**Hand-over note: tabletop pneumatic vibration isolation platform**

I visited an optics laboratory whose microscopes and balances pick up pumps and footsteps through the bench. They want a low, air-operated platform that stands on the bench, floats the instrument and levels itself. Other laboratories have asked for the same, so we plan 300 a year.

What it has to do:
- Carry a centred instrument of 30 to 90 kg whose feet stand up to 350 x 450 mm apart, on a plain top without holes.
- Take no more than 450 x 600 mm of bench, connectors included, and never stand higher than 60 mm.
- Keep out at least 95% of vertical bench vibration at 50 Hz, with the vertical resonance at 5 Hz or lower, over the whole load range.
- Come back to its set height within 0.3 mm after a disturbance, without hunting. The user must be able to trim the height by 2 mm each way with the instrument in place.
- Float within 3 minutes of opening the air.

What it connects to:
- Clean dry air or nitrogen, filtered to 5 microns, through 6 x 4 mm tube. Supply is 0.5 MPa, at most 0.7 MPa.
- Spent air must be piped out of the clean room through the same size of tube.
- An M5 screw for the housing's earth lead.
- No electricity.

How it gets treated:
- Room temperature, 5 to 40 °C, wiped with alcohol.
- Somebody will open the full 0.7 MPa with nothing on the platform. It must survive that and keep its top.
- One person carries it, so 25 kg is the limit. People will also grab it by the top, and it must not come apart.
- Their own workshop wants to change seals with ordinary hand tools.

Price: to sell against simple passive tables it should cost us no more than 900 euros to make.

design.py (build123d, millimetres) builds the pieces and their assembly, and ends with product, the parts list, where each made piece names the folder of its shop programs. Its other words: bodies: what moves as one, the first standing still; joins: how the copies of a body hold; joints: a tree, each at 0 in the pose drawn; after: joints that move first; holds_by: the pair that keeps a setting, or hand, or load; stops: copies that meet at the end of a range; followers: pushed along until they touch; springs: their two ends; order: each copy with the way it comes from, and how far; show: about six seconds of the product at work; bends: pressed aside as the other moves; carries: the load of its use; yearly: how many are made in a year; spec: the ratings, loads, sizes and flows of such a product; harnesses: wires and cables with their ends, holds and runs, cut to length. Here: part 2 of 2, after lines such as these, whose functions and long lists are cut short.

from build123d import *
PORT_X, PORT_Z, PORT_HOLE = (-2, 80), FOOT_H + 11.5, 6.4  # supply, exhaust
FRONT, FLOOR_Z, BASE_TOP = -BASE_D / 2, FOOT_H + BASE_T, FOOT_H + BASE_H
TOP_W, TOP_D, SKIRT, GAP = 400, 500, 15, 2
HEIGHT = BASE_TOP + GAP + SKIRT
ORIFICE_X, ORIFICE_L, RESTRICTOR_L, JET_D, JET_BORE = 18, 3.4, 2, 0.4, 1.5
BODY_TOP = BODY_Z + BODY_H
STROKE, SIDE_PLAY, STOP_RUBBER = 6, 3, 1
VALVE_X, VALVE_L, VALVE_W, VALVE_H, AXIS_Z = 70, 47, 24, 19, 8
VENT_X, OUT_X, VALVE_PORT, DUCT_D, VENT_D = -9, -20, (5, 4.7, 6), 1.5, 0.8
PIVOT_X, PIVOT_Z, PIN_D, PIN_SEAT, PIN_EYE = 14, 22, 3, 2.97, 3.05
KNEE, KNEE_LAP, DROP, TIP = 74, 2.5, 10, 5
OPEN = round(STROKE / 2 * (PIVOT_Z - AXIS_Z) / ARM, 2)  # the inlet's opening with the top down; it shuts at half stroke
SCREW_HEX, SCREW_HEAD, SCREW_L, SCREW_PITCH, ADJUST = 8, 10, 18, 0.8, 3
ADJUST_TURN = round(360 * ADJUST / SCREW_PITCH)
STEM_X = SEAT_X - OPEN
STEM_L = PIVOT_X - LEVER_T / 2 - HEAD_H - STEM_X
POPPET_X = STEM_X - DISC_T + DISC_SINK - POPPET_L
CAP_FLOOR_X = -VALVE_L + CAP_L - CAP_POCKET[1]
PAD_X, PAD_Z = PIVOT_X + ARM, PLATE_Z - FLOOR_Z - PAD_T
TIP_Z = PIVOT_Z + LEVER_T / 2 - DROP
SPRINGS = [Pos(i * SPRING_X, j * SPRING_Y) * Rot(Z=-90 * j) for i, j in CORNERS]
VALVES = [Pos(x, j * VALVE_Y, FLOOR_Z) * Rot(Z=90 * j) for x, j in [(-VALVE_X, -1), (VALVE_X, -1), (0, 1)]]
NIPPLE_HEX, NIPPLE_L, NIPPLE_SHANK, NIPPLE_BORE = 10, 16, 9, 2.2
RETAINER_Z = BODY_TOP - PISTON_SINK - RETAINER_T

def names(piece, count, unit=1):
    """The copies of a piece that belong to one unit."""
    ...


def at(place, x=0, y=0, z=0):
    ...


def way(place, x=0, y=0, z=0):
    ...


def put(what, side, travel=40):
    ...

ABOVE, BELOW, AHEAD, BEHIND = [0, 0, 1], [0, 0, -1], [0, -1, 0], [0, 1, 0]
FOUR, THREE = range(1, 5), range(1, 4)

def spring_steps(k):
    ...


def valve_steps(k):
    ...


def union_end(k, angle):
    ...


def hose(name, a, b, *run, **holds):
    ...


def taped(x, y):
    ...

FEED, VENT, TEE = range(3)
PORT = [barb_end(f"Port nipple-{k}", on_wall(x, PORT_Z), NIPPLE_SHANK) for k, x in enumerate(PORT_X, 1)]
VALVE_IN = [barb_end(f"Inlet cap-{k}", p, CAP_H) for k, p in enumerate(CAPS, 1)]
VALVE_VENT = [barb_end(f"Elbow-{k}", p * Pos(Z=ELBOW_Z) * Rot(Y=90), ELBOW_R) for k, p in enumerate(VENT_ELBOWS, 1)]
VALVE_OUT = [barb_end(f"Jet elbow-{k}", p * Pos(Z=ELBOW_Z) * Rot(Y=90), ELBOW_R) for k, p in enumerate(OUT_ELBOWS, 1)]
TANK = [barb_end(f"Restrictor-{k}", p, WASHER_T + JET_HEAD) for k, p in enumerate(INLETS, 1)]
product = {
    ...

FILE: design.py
    "joins": [*[[n, "Base tray-1", "weld"] for n in names("Grip rail", 2)],  # TIG stitches
              *[[n, "Base tray-1", "press"] for n in [*names("Socket", 2), *names("Low standoff", 2), *names("High standoff", 4)]],  # the standoffs clinch
              *[[n, "Base tray-1", "glue"] for n in ["Supply label-1", "Exhaust label-1", "Nameplate-1", *names("Foot", 4)]],
              ["Damping sheet-1", "Load plate-1", "glue"], ["Top cover-1", "Damping sheet-1", "glue"],
              *[j for k in FOUR for j in ([f"Stop washer-{k}", f"Retainer-{k}", "glue"], [f"Diaphragm-{k}", f"Fabric ply-{k}", "overmould"],
                                          ["Load plate-1", f"Piston-{k}", "rests"])],
              *[j for k in THREE for j in ([f"Pivot pin-{k}", f"Valve body-{k}", "press"], [f"Seal disc-{k}", f"Poppet-{k}", "glue"],
                                           [f"Pad-{k}", f"Height screw-{k}", "press"])]],
    # The top has no guide: afloat it also tilts, and sways 3 each way on its diaphragms. Only its rise is a joint
    # The heights are set afloat and under load, with a thin 8 mm spanner through the gap under the skirt.
    "joints": [{"name": "lift", "type": "slide", "on": "base", "moves": "top", "at": at(SPRINGS[0], z=BODY_TOP), "axis": ABOVE,
                "range": [0, STROKE], "holds_by": "load"},
               *[j for k, v in enumerate(VALVES, 1) for j in (
                   {"name": f"lever {k}", "type": "hinge", "on": "base", "moves": f"lever {k}", "at": at(v, PIVOT_X, 0, PIVOT_Z), "axis": way(v, y=-1), "range": [-2, 8.5]},
                   {"name": f"level {k}", "type": "screw", "on": f"lever {k}", "moves": f"level {k}", "at": at(v, PAD_X, 0, PIVOT_Z - DROP), "axis": ABOVE, "pitch": SCREW_PITCH,
                    "range": [-ADJUST_TURN, ADJUST_TURN], "after": {"lift": STROKE / 2}, "holds_by": [f"Screw spring-{k}", f"Height screw-{k}"]},
                   {"name": f"stem {k}", "type": "slide", "on": "base", "moves": f"stem {k}", "at": at(v, VENT_X, 0, AXIS_Z), "axis": way(v, x=1), "range": [-1.5, 2]},
                   {"name": f"poppet {k}", "type": "slide", "on": "base", "moves": f"poppet {k}", "at": at(v, POPPET_X, 0, AXIS_Z), "axis": way(v, x=1), "range": [-1.5, OPEN]})]],
    "stops": [{"joint": "lift", "at": 0, "between": ["Load plate-1", "Clamp ring-1"]},
              {"joint": "lift", "at": STROKE, "between": ["Stop washer-1", "Stop post-1"]},
              *[{"joint": f"poppet {k}", "at": OPEN, "between": [f"Seal disc-{k}", f"Valve body-{k}"]} for k in THREE]],
    "followers": [f for k in THREE for f in ({"joint": f"lever {k}", "between": [f"Pad-{k}", "Load plate-1"], "toward": 1},
                                             {"joint": f"stem {k}", "between": [f"Valve stem-{k}", f"Valve lever-{k}"], "toward": 1},
                                             {"joint": f"poppet {k}", "between": [f"Seal disc-{k}", f"Valve stem-{k}"], "toward": 1})],
    # Each diaphragm is clamped to base and top alike, and its fold rolls between them
    "bends": [[f"{p}-{k}", f"Retainer-{k}"] for p in ("Diaphragm", "Fabric ply") for k in FOUR],
    "springs": [s for k, v in enumerate(VALVES, 1) for s in (
        {"copy": f"Stem spring-{k}", "from": ["base", at(v, 0, 0, AXIS_Z)], "to": [f"stem {k}", at(v, STEM_X + STEM_L, 0, AXIS_Z)]},
        {"copy": f"Screw spring-{k}", "from": [f"lever {k}", at(v, PAD_X, 0, TIP_Z)], "to": [f"level {k}", at(v, PAD_X, 0, PAD_Z - SCREW_HEAD)]},
        {"copy": f"Poppet spring-{k}", "from": ["base", at(v, CAP_FLOOR_X, 0, AXIS_Z)], "to": [f"poppet {k}", at(v, POPPET_X, 0, AXIS_Z)]})],
    # Each hose is cut 14 longer for every end that goes into a union
    "harnesses": [hose("Supply", PORT[0], union_end(FEED, 270), 81, "tape", 114, tape=taped(0, -160)),
                  hose("Feed left", union_end(FEED, 180), VALVE_IN[0], 73),
                  hose("Feed right", union_end(FEED, 0), VALVE_IN[1], 73),
                  hose("Feed rear", union_end(FEED, 90), VALVE_IN[2], 78),
                  hose("Front left spring", VALVE_OUT[0], TANK[2], 144),
                  hose("Front right spring", VALVE_OUT[1], TANK[3], 144),
                  hose("Rear pair", VALVE_OUT[2], union_end(TEE, 90), 67),
                  hose("Rear left spring", union_end(TEE, 180), TANK[1], 130),
                  hose("Rear right spring", union_end(TEE, 0), TANK[0], 130),
                  hose("Vent left", VALVE_VENT[0], union_end(VENT, 180), 50),
                  hose("Vent right", VALVE_VENT[1], union_end(VENT, 0), 50),
                  hose("Vent rear", union_end(VENT, 90), VALVE_VENT[2], 85, "tape", 154, tape=taped(35, -20)),
                  hose("Exhaust", union_end(VENT, 270), PORT[1], 125, "tape", 42, tape=taped(PORT_X[1], -200))],
    "order": [{"put": ["Base tray-1"]},
              *[{"put": [f"Grip rail-{k}"], "path": [[20 * s, 0, 0], [0, 0, 40]]} for k, s in [(1, 1), (2, -1)]],
              {"put": ["Socket-1"], "path": [[0, 20, 0], [0, 0, 40]]}, put("Socket-2", ABOVE),
              put(names("Low standoff", 2) + names("High standoff", 4), BELOW),
              put(names("Port nipple", 2), AHEAD), {"put": names("Nipple nut", 2), "path": [[0, 20, 0], [0, 0, 40]]},
              *[step for k in FOUR for step in spring_steps(k)],
              *[step for k in THREE for step in valve_steps(k)],
              put(["Tee union-1", *names("Cross union", 2)], ABOVE), put(names("Union screw", 6), ABOVE),
              put("Earth strap-1", ABOVE), put("Strap screw-1", ABOVE),
              put("Load plate-1", ABOVE), put(names("Hold down screw", 4), BELOW), put("Strap eye-1", BELOW), put("Strap top screw-1", BELOW),
              put("Damping sheet-1", ABOVE), put("Top cover-1", ABOVE), put("Skirt screw-1", AHEAD), put(names("Foot", 4), BELOW),
              put(["Supply label-1", "Exhaust label-1", "Nameplate-1"], AHEAD)],
    "show": [{"move": {"lift": z}, "seconds": s} for z, s in [(3, 1.4), (1, 0.4), (3, 1), (5, 0.4), (3, 1.3), (0, 1.5)]],
    "carries": [{"on": ["Top cover-1"], "newtons": 980}],
    "spec": {"size": [TOP_W, TOP_D / 2 - FRONT + NIPPLE_L, HEIGHT], "grams": 20200, "bar": 7, "range_c": [5, 40],
             "wetted": [f"{p}-1" for p in ("Port nipple", "Inlet cap", "Valve body", "Poppet", "Seal disc", "Valve stem", "Restrictor",
                                           "Poppet spring", "Stem seal", "Cap seal", "Piston", "Stop post", "Stop washer",
                                           "Spring body", "Tank lid", "Tank gasket", "Orifice", "Retainer", "Diaphragm")],
             "meets": ["clean dry air", "N2"],
             "work": [{"drive": "lift", "by": "fluid", "out": "stem 1", "travel": 0.8}],
             "loads": [{"in": "Spring body-1", "bar": 7}, {"in": "Valve body-1", "bar": 7}],
             "flows": [{"of": "air", "bar": 5, "in": VALVE_IN[0]["at"], "out": VALVE_OUT[0]["at"], "open": {"lift": 0}, "shut": {"lift": STROKE}},
                       {"of": "air", "bar": 1.4, "in": VALVE_OUT[0]["at"], "out": VALVE_VENT[0]["at"], "open": {"lift": STROKE}, "shut": {"lift": 0}},
                       {"of": "air", "bar": 1.4, "in": TANK[2]["at"], "out": at(SPRINGS[2], -ORIFICE_X, 0, RETAINER_Z - 2), "bore": JET_D}],
             "mates": [["Socket-1", "M5"], ["Port nipple-1", "barb for 6 x 4 tube"], ["Port nipple-2", "barb for 6 x 4 tube"]]},
}
